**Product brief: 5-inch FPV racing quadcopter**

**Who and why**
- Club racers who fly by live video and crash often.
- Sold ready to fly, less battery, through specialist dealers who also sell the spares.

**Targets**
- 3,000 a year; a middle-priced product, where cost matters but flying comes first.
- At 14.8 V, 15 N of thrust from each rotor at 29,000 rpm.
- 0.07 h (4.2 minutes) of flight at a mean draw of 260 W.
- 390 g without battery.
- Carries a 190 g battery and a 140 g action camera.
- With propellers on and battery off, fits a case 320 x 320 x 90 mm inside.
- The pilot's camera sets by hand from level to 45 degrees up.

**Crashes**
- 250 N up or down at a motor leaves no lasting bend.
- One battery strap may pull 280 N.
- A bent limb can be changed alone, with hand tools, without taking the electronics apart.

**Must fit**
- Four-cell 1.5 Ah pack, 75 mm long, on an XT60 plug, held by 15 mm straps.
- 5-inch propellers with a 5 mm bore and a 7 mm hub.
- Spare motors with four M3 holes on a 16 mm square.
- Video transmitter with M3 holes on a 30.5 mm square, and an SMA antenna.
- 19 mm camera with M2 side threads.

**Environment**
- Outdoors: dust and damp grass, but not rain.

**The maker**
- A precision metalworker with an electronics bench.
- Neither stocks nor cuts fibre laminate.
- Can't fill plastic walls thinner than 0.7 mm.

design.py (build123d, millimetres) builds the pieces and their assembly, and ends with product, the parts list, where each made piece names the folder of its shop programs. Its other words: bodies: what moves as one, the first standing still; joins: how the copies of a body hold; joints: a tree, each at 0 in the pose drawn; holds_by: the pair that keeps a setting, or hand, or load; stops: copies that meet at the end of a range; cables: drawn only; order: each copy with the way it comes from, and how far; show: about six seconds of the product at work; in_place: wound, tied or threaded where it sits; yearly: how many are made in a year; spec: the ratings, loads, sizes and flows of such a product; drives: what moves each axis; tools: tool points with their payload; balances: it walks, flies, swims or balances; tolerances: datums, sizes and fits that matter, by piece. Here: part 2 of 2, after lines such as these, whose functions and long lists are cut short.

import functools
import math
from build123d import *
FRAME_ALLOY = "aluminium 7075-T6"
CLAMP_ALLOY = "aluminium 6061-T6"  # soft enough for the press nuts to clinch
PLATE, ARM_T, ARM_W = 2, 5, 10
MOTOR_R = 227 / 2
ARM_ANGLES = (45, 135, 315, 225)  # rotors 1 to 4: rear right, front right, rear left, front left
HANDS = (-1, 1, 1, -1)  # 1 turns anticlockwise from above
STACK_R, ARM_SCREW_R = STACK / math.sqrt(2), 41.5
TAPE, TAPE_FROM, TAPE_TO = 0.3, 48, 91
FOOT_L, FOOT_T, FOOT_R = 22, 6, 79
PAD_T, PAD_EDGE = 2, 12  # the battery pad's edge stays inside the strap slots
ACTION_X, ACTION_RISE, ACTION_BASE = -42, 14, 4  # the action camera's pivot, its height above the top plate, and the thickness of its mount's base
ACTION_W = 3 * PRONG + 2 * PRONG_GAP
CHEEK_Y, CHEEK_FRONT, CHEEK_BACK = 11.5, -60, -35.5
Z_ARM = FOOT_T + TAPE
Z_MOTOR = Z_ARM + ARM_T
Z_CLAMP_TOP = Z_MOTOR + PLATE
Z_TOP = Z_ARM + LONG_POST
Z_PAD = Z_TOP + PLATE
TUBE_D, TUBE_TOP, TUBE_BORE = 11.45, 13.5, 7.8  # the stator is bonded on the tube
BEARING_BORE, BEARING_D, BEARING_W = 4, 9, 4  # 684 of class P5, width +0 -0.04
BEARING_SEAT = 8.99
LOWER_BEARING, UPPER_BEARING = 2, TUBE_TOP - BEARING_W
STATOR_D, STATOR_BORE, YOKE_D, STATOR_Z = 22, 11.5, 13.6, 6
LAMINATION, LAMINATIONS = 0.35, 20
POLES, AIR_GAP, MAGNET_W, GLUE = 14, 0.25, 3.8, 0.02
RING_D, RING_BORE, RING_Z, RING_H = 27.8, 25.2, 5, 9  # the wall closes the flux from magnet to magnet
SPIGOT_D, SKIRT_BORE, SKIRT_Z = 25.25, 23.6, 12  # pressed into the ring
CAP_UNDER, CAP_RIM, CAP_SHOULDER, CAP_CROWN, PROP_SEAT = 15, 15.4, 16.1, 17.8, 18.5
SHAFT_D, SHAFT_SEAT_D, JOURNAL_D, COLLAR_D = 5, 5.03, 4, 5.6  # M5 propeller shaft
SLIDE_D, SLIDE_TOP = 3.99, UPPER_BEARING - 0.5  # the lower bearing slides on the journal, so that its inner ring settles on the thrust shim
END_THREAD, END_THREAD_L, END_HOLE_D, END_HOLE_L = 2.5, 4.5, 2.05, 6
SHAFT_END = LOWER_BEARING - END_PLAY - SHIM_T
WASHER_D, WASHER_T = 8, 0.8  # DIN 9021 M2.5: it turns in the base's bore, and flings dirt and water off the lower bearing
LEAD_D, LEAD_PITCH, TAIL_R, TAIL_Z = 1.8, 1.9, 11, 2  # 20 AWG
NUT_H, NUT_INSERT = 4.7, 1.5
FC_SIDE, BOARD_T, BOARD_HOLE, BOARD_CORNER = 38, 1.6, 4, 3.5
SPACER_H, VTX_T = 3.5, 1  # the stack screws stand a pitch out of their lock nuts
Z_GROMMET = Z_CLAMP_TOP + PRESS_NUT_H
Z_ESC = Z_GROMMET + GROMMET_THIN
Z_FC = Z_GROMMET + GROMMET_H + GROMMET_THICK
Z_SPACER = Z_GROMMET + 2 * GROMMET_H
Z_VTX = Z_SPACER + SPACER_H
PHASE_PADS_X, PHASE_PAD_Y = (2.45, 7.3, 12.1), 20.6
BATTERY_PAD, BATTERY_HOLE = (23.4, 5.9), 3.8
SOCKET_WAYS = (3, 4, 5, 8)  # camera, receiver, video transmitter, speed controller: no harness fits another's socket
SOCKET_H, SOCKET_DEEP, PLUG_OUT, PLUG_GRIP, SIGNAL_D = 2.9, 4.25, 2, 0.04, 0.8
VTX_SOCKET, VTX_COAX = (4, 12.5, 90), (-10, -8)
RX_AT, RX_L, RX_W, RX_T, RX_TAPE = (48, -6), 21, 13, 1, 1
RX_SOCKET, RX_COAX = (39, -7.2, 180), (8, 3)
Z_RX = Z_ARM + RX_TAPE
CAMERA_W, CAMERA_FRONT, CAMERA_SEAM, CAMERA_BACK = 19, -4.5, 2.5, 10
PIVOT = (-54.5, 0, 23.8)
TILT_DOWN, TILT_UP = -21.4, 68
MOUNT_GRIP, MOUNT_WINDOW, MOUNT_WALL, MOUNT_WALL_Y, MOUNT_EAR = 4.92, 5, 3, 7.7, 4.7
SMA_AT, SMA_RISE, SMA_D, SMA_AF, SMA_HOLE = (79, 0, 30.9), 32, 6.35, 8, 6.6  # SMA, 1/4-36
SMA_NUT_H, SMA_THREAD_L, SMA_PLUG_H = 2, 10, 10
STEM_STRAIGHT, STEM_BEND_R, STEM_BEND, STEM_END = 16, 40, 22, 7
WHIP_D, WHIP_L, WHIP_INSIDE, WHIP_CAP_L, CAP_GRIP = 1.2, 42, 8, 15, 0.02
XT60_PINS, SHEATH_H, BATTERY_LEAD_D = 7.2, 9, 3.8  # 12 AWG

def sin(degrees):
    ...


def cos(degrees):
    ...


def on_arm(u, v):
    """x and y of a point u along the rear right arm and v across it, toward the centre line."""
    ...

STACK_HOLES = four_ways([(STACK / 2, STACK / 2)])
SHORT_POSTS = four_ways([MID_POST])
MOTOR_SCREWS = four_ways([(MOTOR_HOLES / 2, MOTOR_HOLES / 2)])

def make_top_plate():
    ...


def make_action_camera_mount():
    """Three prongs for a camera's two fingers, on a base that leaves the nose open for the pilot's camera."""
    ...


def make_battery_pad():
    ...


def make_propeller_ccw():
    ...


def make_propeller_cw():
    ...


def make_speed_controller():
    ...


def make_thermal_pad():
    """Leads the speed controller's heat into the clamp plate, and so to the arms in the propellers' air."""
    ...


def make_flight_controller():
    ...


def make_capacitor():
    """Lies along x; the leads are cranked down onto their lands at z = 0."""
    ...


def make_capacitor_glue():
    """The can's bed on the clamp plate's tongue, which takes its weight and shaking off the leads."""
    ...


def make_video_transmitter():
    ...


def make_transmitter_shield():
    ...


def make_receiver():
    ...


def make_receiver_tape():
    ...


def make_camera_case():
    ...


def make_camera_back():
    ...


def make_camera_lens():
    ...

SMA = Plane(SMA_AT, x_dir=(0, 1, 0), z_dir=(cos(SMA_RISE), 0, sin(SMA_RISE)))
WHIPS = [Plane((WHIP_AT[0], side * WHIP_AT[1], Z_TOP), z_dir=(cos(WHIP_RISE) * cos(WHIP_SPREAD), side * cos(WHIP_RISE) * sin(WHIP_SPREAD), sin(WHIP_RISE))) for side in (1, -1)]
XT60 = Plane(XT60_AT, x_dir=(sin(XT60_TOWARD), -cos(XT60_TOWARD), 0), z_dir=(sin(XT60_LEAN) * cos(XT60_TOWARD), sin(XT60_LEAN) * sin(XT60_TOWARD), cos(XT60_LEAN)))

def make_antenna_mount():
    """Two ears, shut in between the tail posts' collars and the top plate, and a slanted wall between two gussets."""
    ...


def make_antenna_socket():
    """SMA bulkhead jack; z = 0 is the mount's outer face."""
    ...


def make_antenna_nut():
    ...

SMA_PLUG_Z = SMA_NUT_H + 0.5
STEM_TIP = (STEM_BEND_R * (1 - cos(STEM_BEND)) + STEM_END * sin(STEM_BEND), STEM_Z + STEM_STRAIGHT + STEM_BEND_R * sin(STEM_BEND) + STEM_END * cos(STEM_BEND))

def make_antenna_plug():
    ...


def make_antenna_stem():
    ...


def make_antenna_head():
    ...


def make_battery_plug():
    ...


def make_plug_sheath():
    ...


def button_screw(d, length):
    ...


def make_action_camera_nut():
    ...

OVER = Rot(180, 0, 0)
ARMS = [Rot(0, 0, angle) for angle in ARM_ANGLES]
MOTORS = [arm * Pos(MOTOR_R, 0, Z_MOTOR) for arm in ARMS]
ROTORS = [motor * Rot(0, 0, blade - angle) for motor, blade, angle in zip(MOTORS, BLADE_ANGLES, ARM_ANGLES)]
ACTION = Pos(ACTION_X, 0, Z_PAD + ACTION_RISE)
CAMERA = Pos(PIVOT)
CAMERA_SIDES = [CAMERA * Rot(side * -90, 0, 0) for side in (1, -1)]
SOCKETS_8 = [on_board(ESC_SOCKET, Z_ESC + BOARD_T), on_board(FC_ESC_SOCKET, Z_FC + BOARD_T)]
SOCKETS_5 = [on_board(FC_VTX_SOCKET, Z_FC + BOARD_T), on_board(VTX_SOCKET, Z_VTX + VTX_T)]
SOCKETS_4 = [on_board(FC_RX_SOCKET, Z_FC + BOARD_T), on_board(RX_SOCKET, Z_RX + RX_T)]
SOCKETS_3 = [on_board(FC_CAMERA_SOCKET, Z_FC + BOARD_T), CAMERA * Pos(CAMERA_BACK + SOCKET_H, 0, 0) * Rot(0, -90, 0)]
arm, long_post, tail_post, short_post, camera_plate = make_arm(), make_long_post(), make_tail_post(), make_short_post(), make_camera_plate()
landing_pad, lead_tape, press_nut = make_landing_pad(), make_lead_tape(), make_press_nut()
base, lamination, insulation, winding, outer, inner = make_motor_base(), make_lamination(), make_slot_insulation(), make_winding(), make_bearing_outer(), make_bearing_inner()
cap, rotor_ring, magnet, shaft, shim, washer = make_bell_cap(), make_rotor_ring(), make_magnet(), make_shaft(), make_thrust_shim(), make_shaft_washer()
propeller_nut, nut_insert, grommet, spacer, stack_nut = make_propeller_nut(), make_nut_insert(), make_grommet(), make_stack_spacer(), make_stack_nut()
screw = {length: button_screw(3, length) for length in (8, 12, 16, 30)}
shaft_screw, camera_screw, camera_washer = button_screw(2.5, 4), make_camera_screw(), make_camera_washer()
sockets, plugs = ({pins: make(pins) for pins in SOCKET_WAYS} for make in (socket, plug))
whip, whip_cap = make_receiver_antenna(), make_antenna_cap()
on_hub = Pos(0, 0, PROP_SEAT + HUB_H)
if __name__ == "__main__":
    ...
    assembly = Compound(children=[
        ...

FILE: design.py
        *[Pos(x, y, Z_CLAMP_TOP) * short_post for x, y in SHORT_POSTS],  # Short post
        Pos(0, 0, Z_TOP) * make_top_plate(),  # Top plate-1
        Pos(0, 0, Z_PAD) * make_action_camera_mount(),  # Action camera mount-1
        ACTION * Pos(0, ACTION_W / 2, 0) * Rot(-90, 0, 0) * button_screw(5, 25),  # Action camera screw-1
        ACTION * Pos(0, -ACTION_W / 2, 0) * Rot(90, 0, 0) * make_action_camera_nut(),  # Action camera nut-1
        Pos(0, 0, Z_PAD) * make_battery_pad(),  # Battery pad-1
        *[Pos(0, side * CHEEK_Y + PLATE / 2, Z_ARM) * Rot(90, 0, 0) * camera_plate for side in (1, -1)],  # Camera plate
        *[place * Pos(0, 0, Z_ARM) * lead_tape for place in ARMS],  # Lead tape
        *[place * Pos(FOOT_R, 0, 0) * landing_pad for place in ARMS],  # Landing pad
        *[place * base for place in MOTORS],  # Motor base
        *[place * Pos(x, y, -ARM_T) * OVER * screw[8] for place in MOTORS for x, y in MOTOR_SCREWS],  # Motor screw, thread lock
        *[place * Pos(0, 0, STATOR_Z + k * LAMINATION) * lamination for place in MOTORS for k in range(LAMINATIONS)],  # Stator lamination
        *[place * insulation for place in MOTORS],  # Slot insulation
        *[place * winding for place in MOTORS],  # Stator winding
        *[place * Pos(0, 0, z) * outer for place in MOTORS for z in (LOWER_BEARING, UPPER_BEARING)],  # Bearing outer ring
        *[place * Pos(0, 0, z) * inner for place in MOTORS for z in (LOWER_BEARING, UPPER_BEARING)],  # Bearing inner ring
        *[place * cap for place in ROTORS],  # Bell cap
        *[place * rotor_ring for place in ROTORS],  # Rotor ring
        *[place * Rot(0, 0, k * 360 / POLES) * magnet for place in ROTORS for k in range(POLES)],  # Magnet
        *[place * shaft for place in ROTORS],  # Motor shaft
        *[place * Pos(0, 0, SHAFT_END) * shim for place in ROTORS],  # Thrust shim
        *[place * Pos(0, 0, SHAFT_END - WASHER_T) * washer for place in ROTORS],  # Shaft washer
        *[place * Pos(0, 0, SHAFT_END - WASHER_T) * OVER * shaft_screw for place in ROTORS],  # Shaft screw, thread lock
        *[place * Pos(0, 0, PROP_SEAT) * make_propeller_cw() for place, hand in zip(ROTORS, HANDS) if hand < 0],  # Propeller CW
        *[place * Pos(0, 0, PROP_SEAT) * make_propeller_ccw() for place, hand in zip(ROTORS, HANDS) if hand > 0],  # Propeller CCW
        *[place * on_hub * propeller_nut for place, hand in zip(ROTORS, HANDS) if hand < 0],  # Black lock nut
        *[place * on_hub * propeller_nut for place, hand in zip(ROTORS, HANDS) if hand > 0],  # Red lock nut
        *[place * on_hub * Pos(0, 0, NUT_H) * nut_insert for place in ROTORS],  # Nut insert
        Pos(0, 0, Z_CLAMP_TOP) * make_thermal_pad(),  # Thermal pad-1
        Pos(0, 0, Z_ESC) * make_speed_controller(),  # Speed controller-1
        Pos(0, 0, Z_ESC + BOARD_T) * make_capacitor(),  # Capacitor-1
        Pos(0, 0, Z_CLAMP_TOP) * make_capacitor_glue(),  # Capacitor glue-1
        Pos(0, 0, Z_FC) * make_flight_controller(),  # Flight controller-1
        *[Pos(x, y, Z_GROMMET) * grommet for x, y in STACK_HOLES],  # Grommet
        *[Pos(x, y, Z_SPACER) * OVER * grommet for x, y in STACK_HOLES],  # Grommet
        *[Pos(x, y, Z_SPACER) * spacer for x, y in STACK_HOLES],  # Stack spacer
        Pos(0, 0, Z_VTX) * make_video_transmitter(),  # Video transmitter-1
        Pos(3, -2, Z_VTX + VTX_T) * make_transmitter_shield(),  # Transmitter shield-1
        *[Pos(x, y, Z_VTX + VTX_T) * stack_nut for x, y in STACK_HOLES],  # Stack nut
        Pos(*RX_AT, Z_ARM) * make_receiver_tape(),  # Receiver tape-1
        Pos(*RX_AT, Z_RX) * make_receiver(),  # Receiver-1
        *[place * sockets[8] for place in SOCKETS_8],  # Socket 8-way
        *[place * sockets[5] for place in SOCKETS_5],  # Socket 5-way
        *[place * sockets[4] for place in SOCKETS_4],  # Socket 4-way
        *[place * sockets[3] for place in SOCKETS_3],  # Socket 3-way
        *[place * plugs[8] for place in SOCKETS_8],  # Plug 8-way
        *[place * plugs[5] for place in SOCKETS_5],  # Plug 5-way
        *[place * plugs[4] for place in SOCKETS_4],  # Plug 4-way
        *[place * plugs[3] for place in SOCKETS_3],  # Plug 3-way
        CAMERA * make_camera_case(),  # Camera case-1
        CAMERA * make_camera_back(),  # Camera back-1
        CAMERA * make_camera_lens(),  # Camera lens-1
        *[place * Pos(0, 0, CAMERA_W / 2) * camera_washer for place in CAMERA_SIDES],  # Camera washer
        *[place * Pos(0, 0, CHEEK_Y + PLATE / 2) * camera_screw for place in CAMERA_SIDES],  # Camera screw
        make_antenna_mount(),  # Antenna mount-1
        SMA.location * make_antenna_socket(),  # Antenna socket-1
        SMA.location * make_antenna_nut(),  # Antenna nut-1
        SMA.location * make_antenna_plug(),  # Video antenna plug-1
        SMA.location * make_antenna_stem(),  # Video antenna stem-1
        SMA.location * Pos(0, *STEM_TIP) * Rot(-STEM_BEND, 0, 0) * make_antenna_head(),  # Video antenna head-1
        *[place.location * whip for place in WHIPS],  # Receiver antenna
        *[place.location * whip_cap for place in WHIPS],  # Antenna cap
        XT60.location * make_battery_plug(),  # Battery plug-1
        XT60.location * make_plug_sheath(),  # Plug sheath-1
    ])


# ======== Product

def copies(name, count, first=1):
    return [f"{name}-{k}" for k in range(first, first + count)]


def of_motor(n, name, count=1):
    return copies(name, count, (n - 1) * count + 1)


def point(place, x=0, y=0, z=0):
    return list((place * Pos(x, y, z)).position)


def cable(d, finish, points, start=None, end=None, first_on="frame"):
    """A cable through the points, which leaves and arrives along start and end."""
    points = [Vector(*p) for p in points]
    ways = [(b - p).normalized() + (p - a).normalized() for a, p, b in zip(points, points[1:], points[2:])]
    ways = [Vector(*start) if start else points[1] - points[0], *ways, Vector(*end) if end else points[-1] - points[-2]]
    return {"d": d, "finish": finish, "through": [[first_on if k == 0 else "frame", list(p), list(way.normalized())] for k, (p, way) in enumerate(zip(points, ways))]}


def harness(colours, a, b, between, first_on="frame"):
    """Wires side by side from the plug a to the plug b; between gives the places on the way for a wire's offset."""
    way = lambda place, *along: Vector(*point(place, *along)) - place.position
    spread = Vector(*between(1)[0]) - Vector(*between(0)[0])
    wires = []
    for k, colour in enumerate(colours):
        across = k - (len(colours) - 1) / 2
        start, end = (point(place, PLUG_OUT, across * round(way(place, 0, 1).dot(spread)), SOCKET_H / 2) for place in (a, b))
        wires.append(cable(SIGNAL_D, f"{colour} plastic", [start, *between(across), end], list(way(a, 1)), list(way(b, -1)), first_on))
    return wires


def motor_leads():
    leads = []
    for angle in ARM_ANGLES:
        sx, sy = math.copysign(1, cos(angle)), math.copysign(1, sin(angle))
        for k, pad_x in zip((-1, 0, 1), PHASE_PADS_X):
            along = [(MOTOR_R - TAIL_R, Z_MOTOR + TAIL_Z), (TAPE_TO, Z_MOTOR + 1.2), (TAPE_TO - 20, Z_MOTOR + 1.2), (TAPE_FROM, Z_MOTOR + 4.3), (ARM_SCREW_R, Z_MOTOR + 7.2)]
            z = Z_ESC + BOARD_T + LEAD_D / 2
            way = [(*on_arm(u, k * LEAD_PITCH), height) for u, height in along] + [(21.5 + k, 25.3 - k * LEAD_PITCH, z), (pad_x + 5.5 - k, 24 - k * 1.6, z), (pad_x, PHASE_PAD_Y + 0.3, z)]
            leads.append(cable(LEAD_D, "black rubber", [(sx * x, sy * y, z) for x, y, z in way]))
    return leads


def battery_lead(side, colour):
    z = Z_ESC + BOARD_T + BATTERY_LEAD_D / 2
    way = [(BATTERY_PAD[0] - 0.5, side * BATTERY_PAD[1], z), (29, side * 3.1, 26), (40, side * 2.1, 28.5), (55, side * 2.1, 29), (67, side * 2.1, 35.4), point(XT60.location, -side * 2.2)]
    return cable(BATTERY_LEAD_D, f"{colour} plastic", way, (0.7, -side * 0.4, 1.2), list(XT60.z_dir))


def receiver_coax(whip, side):
    start = (RX_AT[0] + RX_COAX[0], RX_AT[1] + side * RX_COAX[1], Z_RX + RX_T + 2)
    way = [(54.5, -7.5, 17), (61, -4.8, 24.5)] if side < 0 else [(55, -2.8, 15.5), (57.5, 1.5, 20.5), (62.5, 3.8, 25)]
    return cable(1.1, "black rubber", [start, *way, point(whip.location, z=-WHIP_INSIDE)], (-0.3, 0, 1), list(whip.z_dir))


def motor_steps(n):
    one, sheets = lambda name: of_motor(n, name), SHEETS[n]
    (lower_out, upper_out), (lower_in, upper_in) = of_motor(n, "Bearing outer ring", 2), of_motor(n, "Bearing inner ring", 2)
    return [
        # each finished bell is balanced to G6.3 with epoxy putty in the ring's rim under the magnets; the dabs differ from bell to bell and aren't drawn
        {"group": f"bell {n}", "steps": [{"put": one("Bell cap")}, put(one("Motor shaft"), BELOW, 25), put(one("Rotor ring"), BELOW, 10), put(of_motor(n, "Magnet", POLES), BELOW, 14)]},
        # the sheets are stacked on a mandrel with the tube's flat and bonded into one pack, which is coated and wound before it meets the base
        {"group": f"stator {n}", "steps": [{"put": sheets[:1]}, *[put([sheet], ABOVE, 10) for sheet in sheets[1:]],
                                           {"put": one("Slot insulation"), "in_place": "poured"}, {"put": one("Stator winding"), "in_place": "wound"}]},
        {"group": f"motor {n}", "steps": [
            {"put": one("Motor base")}, put([f"@stator {n}"], ABOVE, 14),
            # a tubular anvil reaches through the empty lower seat, backs the upper inner ring and guides the journal as the bell is pushed home
            put([upper_out, upper_in], ABOVE, 8), put([f"@bell {n}"], ABOVE, 18),
            # the lower bearing slides over the journal and is pressed by its outer ring, with the base on a fork under its lobes: no force passes through balls
            put([lower_out, lower_in], BELOW, 8),
            # a gauge presses the inner rings lightly together and reads how far the shaft's end stands out; the shim is picked to leave 0.01 to 0.03 of end play
            put(one("Thrust shim"), BELOW, 5), put(one("Shaft washer"), BELOW, 5), put(one("Shaft screw, thread lock"), BELOW, 8)]},
        put([f"@motor {n}"], ABOVE, 10), put(of_motor(n, "Motor screw, thread lock", 4), BELOW, 10)]


def put(names, way, travel):
    return {"put": names, "from": list(way), "travel": travel}


def bought(name, finish, grams=None, material=None, **more):
    return {"bought": name, "finish": finish, **({"grams": grams} if grams else {}), **({"material": material} if material else {}), **more}


def made(folder, material, finish, **more):
    return {"folder": folder, "material": material, "finish": finish, **more}


def thread(male, d, pitch, start, end):
    return {"male": male, "d": d, "pitch": pitch, "from": start, "to": end}


ABOVE, BELOW = (0, 0, 1), (0, 0, -1)
ROTOR_NUMBERS = (1, 2, 3, 4)
SHEETS = {n: of_motor(n, "Stator lamination", LAMINATIONS) for n in ROTOR_NUMBERS}
PROPELLERS = ("Propeller CW-1", "Propeller CCW-1", "Propeller CCW-2", "Propeller CW-2")
LOCK_NUTS = ("Black lock nut-1", "Red lock nut-1", "Red lock nut-2", "Black lock nut-2")
CARBON_LOOK, BLACK_STEEL, PROPELLER_RED = "#2e2e31 anodised", "blackened steel", "#f2502e plastic"
LOCK_NUT, BEARING = "M5 flanged nylon-insert lock nut, aluminium", "BEARING 684"
CAMERA_UNIT, VTX_UNIT = "FPV micro camera 19 mm, 1200 TVL, 5 V 0.6 W", "video transmitter 5.8 GHz 800 mW, 9 V 4 W, 30.5 mm pattern"
RX_UNIT, ANTENNA_UNIT, XT60_UNIT = "radio receiver 2.4 GHz, 5 V 0.35 W", "5.8 GHz circular antenna with SMA plug", "Amass XT60H-M connector, 60 A"
NUT_THREAD = [thread(False, SHAFT_D, 0.8, [0, 0, 0], [0, 0, NUT_H])]
SMA_PITCH = 25.4 / 36
SOCKET_HOSTS = {"Socket 8-way-1": "Speed controller-1", "Socket 8-way-2": "Flight controller-1", "Socket 5-way-1": "Flight controller-1", "Socket 4-way-1": "Flight controller-1",
                "Socket 3-way-1": "Flight controller-1", "Socket 5-way-2": "Video transmitter-1", "Socket 4-way-2": "Receiver-1", "Socket 3-way-2": "Camera back-1"}
SOCKET_PLACES = dict(zip([name for pins in SOCKET_WAYS for name in copies(f"Socket {pins}-way", 2)], SOCKETS_3 + SOCKETS_4 + SOCKETS_5 + SOCKETS_8))
plug_in = lambda *names: [put([name.replace("Socket", "Plug")], Vector(*point(SOCKET_PLACES[name], 1)) - SOCKET_PLACES[name].position, 4) for name in names]

product = {
    "name": "5-inch FPV racing quadcopter",
    "yearly": 3000,
    "balances": True,
    "pieces": {
        "Bottom plate": made("bottom_plate", FRAME_ALLOY, CARBON_LOOK),
        "Arm": made("arm", FRAME_ALLOY, "#26262a anodised"),
        "Clamp plate": made("clamp_plate", CLAMP_ALLOY, "#26262a anodised"),
        "Top plate": made("top_plate", FRAME_ALLOY, "#3a3a3d anodised"),
        "Camera plate": made("camera_plate", FRAME_ALLOY, CARBON_LOOK),
        "Long post": made("long_post", "aluminium 6061-T6", "#26262a anodised"),
        "Tail post": made("tail_post", "aluminium 6061-T6", "#26262a anodised"),
        "Short post": made("short_post", "aluminium 6061-T6", "#26262a anodised"),
        "Battery pad": made("battery_pad", "rubber EPDM", "black rubber"),
        "Landing pad": made("landing_pad", "foam", "black rubber"),
        "Thermal pad": made("thermal_pad", "silicone", "dark grey rubber"),  # insulating putty sheet filled with boron nitride, 3 W/mK, which flows under a light press
        "Antenna mount": made("antenna_mount", "PA12", "black plastic"),
        "Action camera mount": made("action_camera_mount", "PA12", "black plastic"),
        "Motor base": made("motor_base", "aluminium 7075-T6", "#a3141c anodised"),
        "Stator lamination": made("lamination", "electrical steel M270-35A", "blackened steel"),
        "Bell cap": made("bell_cap", "aluminium 7075-T6", "#7d1820 anodised"),
        "Rotor ring": made("rotor_ring", "mild steel S235", "#2a2b2e paint"),
        "Motor shaft": made("motor_shaft", "stainless steel 420", "stainless steel"),
        "Propeller CW": made("propeller_cw", "PC", PROPELLER_RED),
        "Propeller CCW": made("propeller_ccw", "PC", PROPELLER_RED),
        "Speed controller": made("speed_controller", "FR4", "black plastic"),
        "Flight controller": made("flight_controller", "FR4", "black plastic"),
        "Stator winding": bought("enamelled copper wire, 12 coils of a 2207 brushless motor, 2450 rpm/V, 14.8 V 45 A peak, sensorless", "copper", 5, "copper"),
        "Slot insulation": bought("insulating epoxy resin coat, 0.15 thick, class H", "#2f6b4a paint", 0.25, "resin"),
        "Magnet": bought("N52SH neodymium arc segment, 7 long, 3.8 wide, 1.3 thick, nickel plated", "nickel", 0.27),
        "Bearing outer ring": bought(BEARING, "steel"),  # 684 ZZ, shielded on both sides and greased for life
        "Bearing inner ring": bought(BEARING, "steel"),
        "Thrust shim": bought("hardened precision shim ring 4 x 5.5 x 0.75, picked from 0.71 to 0.93 in steps of 0.02", "stainless steel", 0.06, "stainless steel 420"),
        "Shaft washer": bought("DIN 9021 washer M2.5, 2.7 x 8 x 0.8", "stainless steel", 0.28, "stainless steel 304"),  # 200 HV, so that the shaft's end doesn't sink in and take up the end play
        "Shaft screw, thread lock": bought("ISO7380 M2.5x4", BLACK_STEEL),
        "Black lock nut": bought(LOCK_NUT, "#26262a anodised", 0.6, "aluminium 7075-T6", threads=NUT_THREAD),
        "Red lock nut": bought(LOCK_NUT, "#d8341f anodised", 0.6, "aluminium 7075-T6", threads=NUT_THREAD),
        "Nut insert": bought(LOCK_NUT, "white plastic", 0.04, "PA6"),
        "Press nut": bought("CLINCH M3", "zinc steel"),
        "Stack screw": bought("ISO7380 M3x30", BLACK_STEEL),
        "Arm screw, thread lock": bought("ISO7380 M3x12", BLACK_STEEL),  # it passes right through its press nut; the motor leads arch over its tip
        "Lug screw, thread lock": bought("ISO7380 M3x16", BLACK_STEEL),
        "Post screw, thread lock": bought("ISO7380 M3x8", BLACK_STEEL),
        "Mount screw, thread lock": bought("ISO7380 M3x12", BLACK_STEEL),
        "Action camera screw": bought("ISO7380 M5x25", BLACK_STEEL),
        "Action camera nut": bought("M5 nylon-insert lock nut, steel, 8 across flats, 5 high", BLACK_STEEL, 1.2, "mild steel S235", threads=[thread(False, 5, 0.8, [0, 0, 0], [0, 0, 5])]),  # left loose until the camera's foot is between the prongs
        "Motor screw, thread lock": bought("ISO7380 M3x8", BLACK_STEEL),
        "Stack nut": bought("ISO10511 M3", BLACK_STEEL),
        "Stack spacer": bought("nylon spacer 3.2 x 6 x 3.5", "black plastic", 0.1, "PA6"),
        "Grommet": bought("silicone stack grommet, M3 in a 4 mm hole", "black rubber", 0.1, "silicone"),
        "Lead tape": bought("PVC insulating tape", "#1d1d1f plastic", 0.7, "PVC", flexible=True),
        "Capacitor": bought("low-ESR electrolytic capacitor 470 uF 35 V, 10 x 16", "black plastic", 2.2),
        "Capacitor glue": bought("neutral-cure silicone adhesive", "black rubber", 0.06, "silicone"),
        "Video transmitter": bought(VTX_UNIT, "black plastic", 6.5),
        "Transmitter shield": bought(VTX_UNIT, "#d9d9d9 paint", 1.5),
        "Receiver": bought(RX_UNIT, "#2b3d5e plastic", 2),
        "Receiver tape": bought("double-sided foam tape 19 x 11 x 1", "black rubber", 0.1, "foam"),
        **{f"Socket {pins}-way": bought(f"JST SH {pins}-way socket", "white plastic", 0.04 * pins, "PA6") for pins in SOCKET_WAYS},
        **{f"Plug {pins}-way": bought(f"JST SH {pins}-way keyed plug", "white plastic", 0.02 * pins, "PA6") for pins in SOCKET_WAYS},
        "Camera case": bought(CAMERA_UNIT, "#d81628 plastic", 2.5, threads=[thread(False, 2, 0.4, [0, side * CAMERA_W / 2, 0], [0, side * (CAMERA_W / 2 - 4), 0]) for side in (1, -1)]),
        "Camera back": bought(CAMERA_UNIT, "black plastic", 2.5),
        "Camera lens": bought(CAMERA_UNIT, "black plastic", 3),
        "Camera washer": bought("nylon friction washer 2.2 x 7 x 1", "black plastic", 0.04, "PA6"),
        "Camera screw": bought("ISO4762 M2x6", BLACK_STEEL),
        "Antenna socket": bought("SMA bulkhead jack on a 1.37 coaxial lead", "gold", 4, "brass C360", threads=[thread(True, SMA_D, SMA_PITCH, [0, 0, 0], [0, 0, SMA_THREAD_L - MOUNT_WALL])]),
        "Antenna nut": bought("SMA panel nut 1/4-36", "black nickel", 0.4, "brass C360", threads=[thread(False, SMA_D, SMA_PITCH, [0, 0, 0], [0, 0, SMA_NUT_H])]),
        "Video antenna plug": bought(ANTENNA_UNIT, "gold", 3, "brass C360", threads=[thread(False, SMA_D, SMA_PITCH, [0, 0, SMA_PLUG_Z], [0, 0, SMA_THREAD_L - MOUNT_WALL])]),
        "Video antenna stem": bought(ANTENNA_UNIT, "black plastic", 2.5),
        "Video antenna head": bought(ANTENNA_UNIT, "#d81620 plastic", 2.5),
        "Receiver antenna": bought("2.4 GHz whip antenna on a coaxial lead", "grey plastic", 0.4),
        "Antenna cap": bought("vinyl end cap 4.6 x 15", "#ee1c14 plastic", 0.25, "PVC"),
        "Battery plug": bought(XT60_UNIT, "#f6c81e plastic", 3.6),
        "Plug sheath": bought(XT60_UNIT, "#4b4c52 plastic", 0.8),
    },
    "bodies": {
        "frame": ["Bottom plate-1"],
        **{f"rotor {n}": [f"{name}-{n}" for name in ("Bell cap", "Rotor ring", "Motor shaft", "Thrust shim", "Shaft washer", "Shaft screw, thread lock", "Nut insert")]
           + of_motor(n, "Magnet", POLES) + of_motor(n, "Bearing inner ring", 2) + [PROPELLERS[n - 1], LOCK_NUTS[n - 1]] for n in ROTOR_NUMBERS},
        "camera": ["Camera case-1", "Camera back-1", "Camera lens-1", "Socket 3-way-2", "Plug 3-way-2", *copies("Camera screw", 2), *copies("Camera washer", 2)],
    },
    "joins": [
        *[[nut, "Clamp plate-1", "press"] for nut in copies("Press nut", 8)],  # self-clinching
        *[[lower, upper, "glue"] for sheets in SHEETS.values() for lower, upper in zip(sheets, sheets[1:])],
        *[[sheet, f"Motor base-{n}", "glue"] for n, sheets in SHEETS.items() for sheet in sheets],
        *[[f"Slot insulation-{n}", sheets[end], "glue"] for n, sheets in SHEETS.items() for end in (0, -1)],
        *[[f"Stator winding-{n}", f"Slot insulation-{n}", "tie"] for n in ROTOR_NUMBERS],  # wound round the coated teeth, and varnished
        *[[bearing, f"Motor base-{n}", "press"] for n in ROTOR_NUMBERS for bearing in of_motor(n, "Bearing outer ring", 2)],
        *[[of_motor(n, "Bearing inner ring", 2)[1], f"Motor shaft-{n}", "press"] for n in ROTOR_NUMBERS],  # the upper one, a push fit against the collar
        *[[f"{name}-{n}", f"Bell cap-{n}", "press"] for n in ROTOR_NUMBERS for name in ("Motor shaft", "Rotor ring")],
        *[[magnet, f"Rotor ring-{n}", "glue"] for n in ROTOR_NUMBERS for magnet in of_motor(n, "Magnet", POLES)],
        *[[f"Lead tape-{n}", other, "glue"] for n in ROTOR_NUMBERS for other in (f"Arm-{n}", f"Landing pad-{n}")],
        ["Battery pad-1", "Top plate-1", "glue"], ["Receiver tape-1", "Bottom plate-1", "glue"], ["Receiver-1", "Receiver tape-1", "glue"],
        ["Thermal pad-1", "Clamp plate-1", "glue"],  # by its own tacky face
        ["Capacitor-1", "Speed controller-1", "solder"], ["Capacitor glue-1", "Clamp plate-1", "glue"], ["Capacitor glue-1", "Capacitor-1", "glue"],
        *[[name, host, "solder"] for name, host in SOCKET_HOSTS.items()],  # transmitter, receiver and camera come with their sockets on
        *[[name.replace("Socket", "Plug"), name, "press"] for name in SOCKET_HOSTS],
        *[["Antenna mount-1", other, "press"] for other in copies("Tail post", 2)],
        *[["Antenna mount-1", other, "glue"] for other in copies("Receiver antenna", 2)],
        *[[f"Antenna cap-{n}", f"Receiver antenna-{n}", "press"] for n in (1, 2)],
    ],
    "joints": [
        *[{"name": f"rotor {n}", "type": "hinge", "on": "frame", "moves": f"rotor {n}", "at": point(place, z=UPPER_BEARING), "axis": [0, 0, hand]}
          for n, place, hand in zip(ROTOR_NUMBERS, MOTORS, HANDS)],
        {"name": "camera tilt", "type": "hinge", "on": "frame", "moves": "camera", "at": list(PIVOT), "axis": [0, 1, 0], "range": [TILT_DOWN, TILT_UP], "holds_by": ["Camera washer-1", "Camera plate-1"]},
    ],
    "stops": [{"joint": "camera tilt", "at": TILT_DOWN, "between": ["Camera back-1", "Top plate-1"]}, {"joint": "camera tilt", "at": TILT_UP, "between": ["Camera lens-1", "Top plate-1"]}],
    # 2450 rpm/V gives 0.0039 N m an ampere: 0.11 at 28 A, 0.175 at 45 A. On 14.8 V the propeller turns 29,000 rpm, takes 42 A and lifts 15 N at rest
    "drives": [{"joint": f"rotor {n}", "by": [f"Stator winding-{n}", f"Rotor ring-{n}"], "rated": 0.11, "peak": 0.175, "speed": 174000, "brake": False} for n in ROTOR_NUMBERS],
    "tools": [{"on": "Battery pad-1", "at": [20, 0, Z_PAD + PAD_T], "payload_kg": 0.19}, {"on": "Action camera mount-1", "at": [ACTION_X, 0, Z_PAD + ACTION_RISE], "payload_kg": 0.14}],  # battery; action camera

    # Rails
    #   VBAT 14.8 V (16.8 full): four-cell pack, XT60, two 12 AWG leads, four shunts, four bridges; 0.5 A by the 8-way harness to the flight controller
    #     18 A in mean flight, 112 A with all four motors at their rated torque, 180 A at peak. The board is laid out for 112 A; plug and leads bear 60 A lasting, and more for the seconds of a climb
    #     Each 0.5 milliohm shunt takes 0.4 W at 112 A and 1 W at 180 A; the reading is 12.5 mV an ampere, up to 260 A
    #     The craft has no switch or fuse: the plug isolates it, and the overlay warns of a low pack
    #   10 V 85 mA and 3.3 V 55 mA: regulators on the speed controller, for its gate drivers and processors
    #   5 V 0.5 A: converter on the flight controller, for camera, receiver and the 3.3 V 0.1 A rail of processor, gyro, text overlay and log memory
    #   9 V 0.5 A: converter on the flight controller, for the video transmitter
    # Loads and signals
    #   Motors 1 to 4, 45 A peak: bridges 1 to 4 of the speed controller, three 20 AWG leads each; throttle 1 to 4 and the current reading by the 8-way harness
    #   Rotor position: back voltage on the same leads; no encoders, brakes or fans
    #   Camera: 3-way harness to the overlay's input; video transmitter: 5-way harness (9 V, ground, video, video ground, control), coaxial lead to the SMA socket
    #   Receiver: 4-way harness to serial port 1, two coaxial leads to the whips; it disarms the motors by a radio switch or on a lost signal, and there is no stop button
    "cables": [
        *motor_leads(), battery_lead(-1, "#d8242c"), battery_lead(1, "black"),
        *harness(("black", "white", "white", "white", "white", "yellow", "black", "red"), *SOCKETS_8, lambda k: [(-25, k - 1.8, 22.5)]),
        *harness(("yellow", "black", "red"), SOCKETS_3[1], SOCKETS_3[0], lambda k: [(-40, k + 0.5, 31), (-34.5, k + 2.5, 30.5), (-33.5, k + 4.5, 22), (-28.5, k + 5.8, 19.8), (-24.8, k + 6.2, 24)], "camera"),
        *harness(("green", "black", "yellow", "black", "red"), *SOCKETS_5, lambda k: [(4 + k, 23.8, 28.7), (4 + k, 20, 31.9)]),
        *harness(("red", "black", "white", "green"), *SOCKETS_4, lambda k: [(27.5, k - 7.6, 23.5), (31.5, k - 7.6, 17), (33.3, k - 7.4, 12)]),
        cable(1.4, "#c98a5c plastic", [(VTX_COAX[0], VTX_COAX[1] - 1.3, Z_VTX + VTX_T + 1.2), (-8.5, -15.8, 31.1), (-3.5, -18.6, 29.3), (2.5, -14.5, 27.8), (10, 2, 27.4), (26, 7.8, 27.6), (40, 7.8, 24), (50, 3, 16),
                                       (60, 0, 18.3), point(SMA.location, z=-MOUNT_WALL - 7)], (0, -1, 0), list(SMA.z_dir)),
        receiver_coax(WHIPS[0], 1), receiver_coax(WHIPS[1], -1),
    ],
    "tolerances": {
        # the land between the bearings and the journal's length keep the gap under the lower bearing within the thrust shim's grades
        "Motor base": {"datums": [[TUBE_BORE / 2 + 0.3, 0, UPPER_BEARING], [BEARING_SEAT / 2, 0, UPPER_BEARING + BEARING_W / 2]],
                       "features": [*[{"at": [0, 0, z + BEARING_W / 2], "size": "JS6", "ra": 0.8} for z in (LOWER_BEARING, UPPER_BEARING)],
                                    {"at": [TUBE_BORE / 2 + 0.3, 0, LOWER_BEARING + BEARING_W], "place": 0.02}]},
        "Motor shaft": {"datums": [[JOURNAL_D / 2 + 0.4, 0, TUBE_TOP], [JOURNAL_D / 2, 0, TUBE_TOP - 2]],
                        "features": [{"at": [SHAFT_SEAT_D / 2, 0, CAP_UNDER + 2], "size": "js6"}, {"at": [SHAFT_D / 2, 0, PROP_SEAT + 2], "size": "h6"},
                                     {"at": [JOURNAL_D / 2, 0, TUBE_TOP - 2], "size": "h6", "ra": 0.4}, {"at": [SLIDE_D / 2, 0, LOWER_BEARING + 2], "size": "js6", "ra": 0.4},
                                     {"at": [END_THREAD / 2 + 0.2, 0, SHAFT_END], "place": 0.02}]},
        "Bell cap": {"features": [{"at": [SPIGOT_D / 2, 0, RING_Z + RING_H - 0.5], "size": "js6"}]},
        "Rotor ring": {"features": [{"at": [0, 0, RING_Z + RING_H / 2], "size": "JS6"}]},
    },
    "order": [
        {"put": ["Bottom plate-1"]},
        *[put([name], ABOVE, 10) for name in copies("Arm", 4)],
        {"group": "clamp", "steps": [{"put": ["Clamp plate-1"]}, put(copies("Press nut", 8), ABOVE, 5)]}, put(["@clamp"], ABOVE, 10),
        put(copies("Arm screw, thread lock", 4) + copies("Stack screw", 4), BELOW, 32),
        put(copies("Long post", 2) + copies("Tail post", 2) + copies("Short post", 4), ABOVE, 10),
        put(copies("Post screw, thread lock", 4) + copies("Lug screw, thread lock", 4), BELOW, 18),
        *[step for n in ROTOR_NUMBERS for step in motor_steps(n)],
        {"group": "receiver", "steps": [{"put": ["Receiver-1"]}, put(["Socket 4-way-2"], ABOVE, 5), put(["Receiver tape-1"], BELOW, 5)]},
        put(["@receiver"], ABOVE, 35), *plug_in("Socket 4-way-2"),
        {"group": "speed controller", "steps": [{"put": ["Speed controller-1"]}, put(["Socket 8-way-1", "Capacitor-1"], ABOVE, 8),
                                                put(copies("Grommet", 4), ABOVE, 8), *plug_in("Socket 8-way-1")]},  # grommets are pinched to pass their holes
        put(["Thermal pad-1"], ABOVE, 25), put(["@speed controller"], ABOVE, 25), {"put": ["Capacitor glue-1"], "in_place": "poured"},
        {"group": "battery plug", "steps": [{"put": ["Battery plug-1", "Plug sheath-1"]}]},
        {"group": "flight controller", "steps": [{"put": ["Flight controller-1"]}, put(["Socket 8-way-2", "Socket 5-way-1", "Socket 4-way-1", "Socket 3-way-1"], ABOVE, 5), put(copies("Grommet", 4, 5), BELOW, 8)]},
        put(["@flight controller"], ABOVE, 20),
        *plug_in("Socket 8-way-2", "Socket 5-way-1", "Socket 4-way-1", "Socket 3-way-1"),
        put(copies("Stack spacer", 4), ABOVE, 12),
        {"group": "transmitter", "steps": [{"put": ["Video transmitter-1", "Transmitter shield-1"]}, put(["Socket 5-way-2"], ABOVE, 5)]},
        put(["@transmitter"], ABOVE, 10), put(copies("Stack nut", 4), ABOVE, 8), *plug_in("Socket 5-way-2"),
        {"group": "camera", "steps": [
            {"put": ["Camera case-1", "Camera back-1", "Camera lens-1"]}, put(["Socket 3-way-2"], (1, 0, 0), 5), *plug_in("Socket 3-way-2"),
            *[put([f"{name}-{n}"], (0, side, 0), 8) for n, side in ((1, 1), (2, -1)) for name in ("Camera washer", "Camera plate", "Camera screw")]]},
        put(["@camera"], ABOVE, 35),
        {"group": "tail", "steps": [{"put": ["Antenna mount-1"]}, put(["Antenna socket-1"], -SMA.z_dir, 12), put(["Antenna nut-1"], SMA.z_dir, 10),
                                    *[put([f"Receiver antenna-{n}"], -whip.z_dir, WHIP_L + 2) for n, whip in enumerate(WHIPS, 1)]]},
        put(["@tail"], ABOVE, 15),
        put(["Top plate-1"], ABOVE, 10),
        {"group": "action camera mount", "steps": [{"put": ["Action camera mount-1"]}, put(["Action camera screw-1"], (0, 1, 0), 30), put(["Action camera nut-1"], (0, -1, 0), 12)]},
        put(["@action camera mount"], ABOVE, 14),
        put(copies("Post screw, thread lock", 4, 5), ABOVE, 10), put(copies("Mount screw, thread lock", 4), ABOVE, 14), put(["Battery pad-1"], ABOVE, 5),
        *[put([f"Antenna cap-{n}"], whip.z_dir, 16) for n, whip in enumerate(WHIPS, 1)],
        put(["Video antenna plug-1", "Video antenna stem-1", "Video antenna head-1"], SMA.z_dir, 10),
        put(["@battery plug"], XT60.z_dir, 20),  # it hangs on its leads from the speed controller on, and they are laid between the mount's ears before the top plate
        {"put": copies("Lead tape", 4), "in_place": "wound"}, put(copies("Landing pad", 4), BELOW, 5),
        put(list(PROPELLERS), ABOVE, 18),
        *[put([nut, f"Nut insert-{n}"], ABOVE, 10) for n, nut in enumerate(LOCK_NUTS, 1)],
    ],
    "show": [
        {"move": {"camera tilt": 45}, "seconds": 1},
        {"move": {"camera tilt": 30, **{f"rotor {n}": 360 for n in ROTOR_NUMBERS}}, "seconds": 1.5},
        {"move": {f"rotor {n}": 3600 for n in ROTOR_NUMBERS}, "seconds": 3.5, "steady": True},
    ],
    "spec": {"grams": 390, "volts": 14.8, "watts": 260, "run_hours": 0.07, "rpm": 29000, "use": "outdoor",  # the mass is without the battery
             "loads": [{"on": f"Motor base-{n}", "newtons": 15, "way": [0, 0, 1]} for n in ROTOR_NUMBERS]},  # full thrust
}
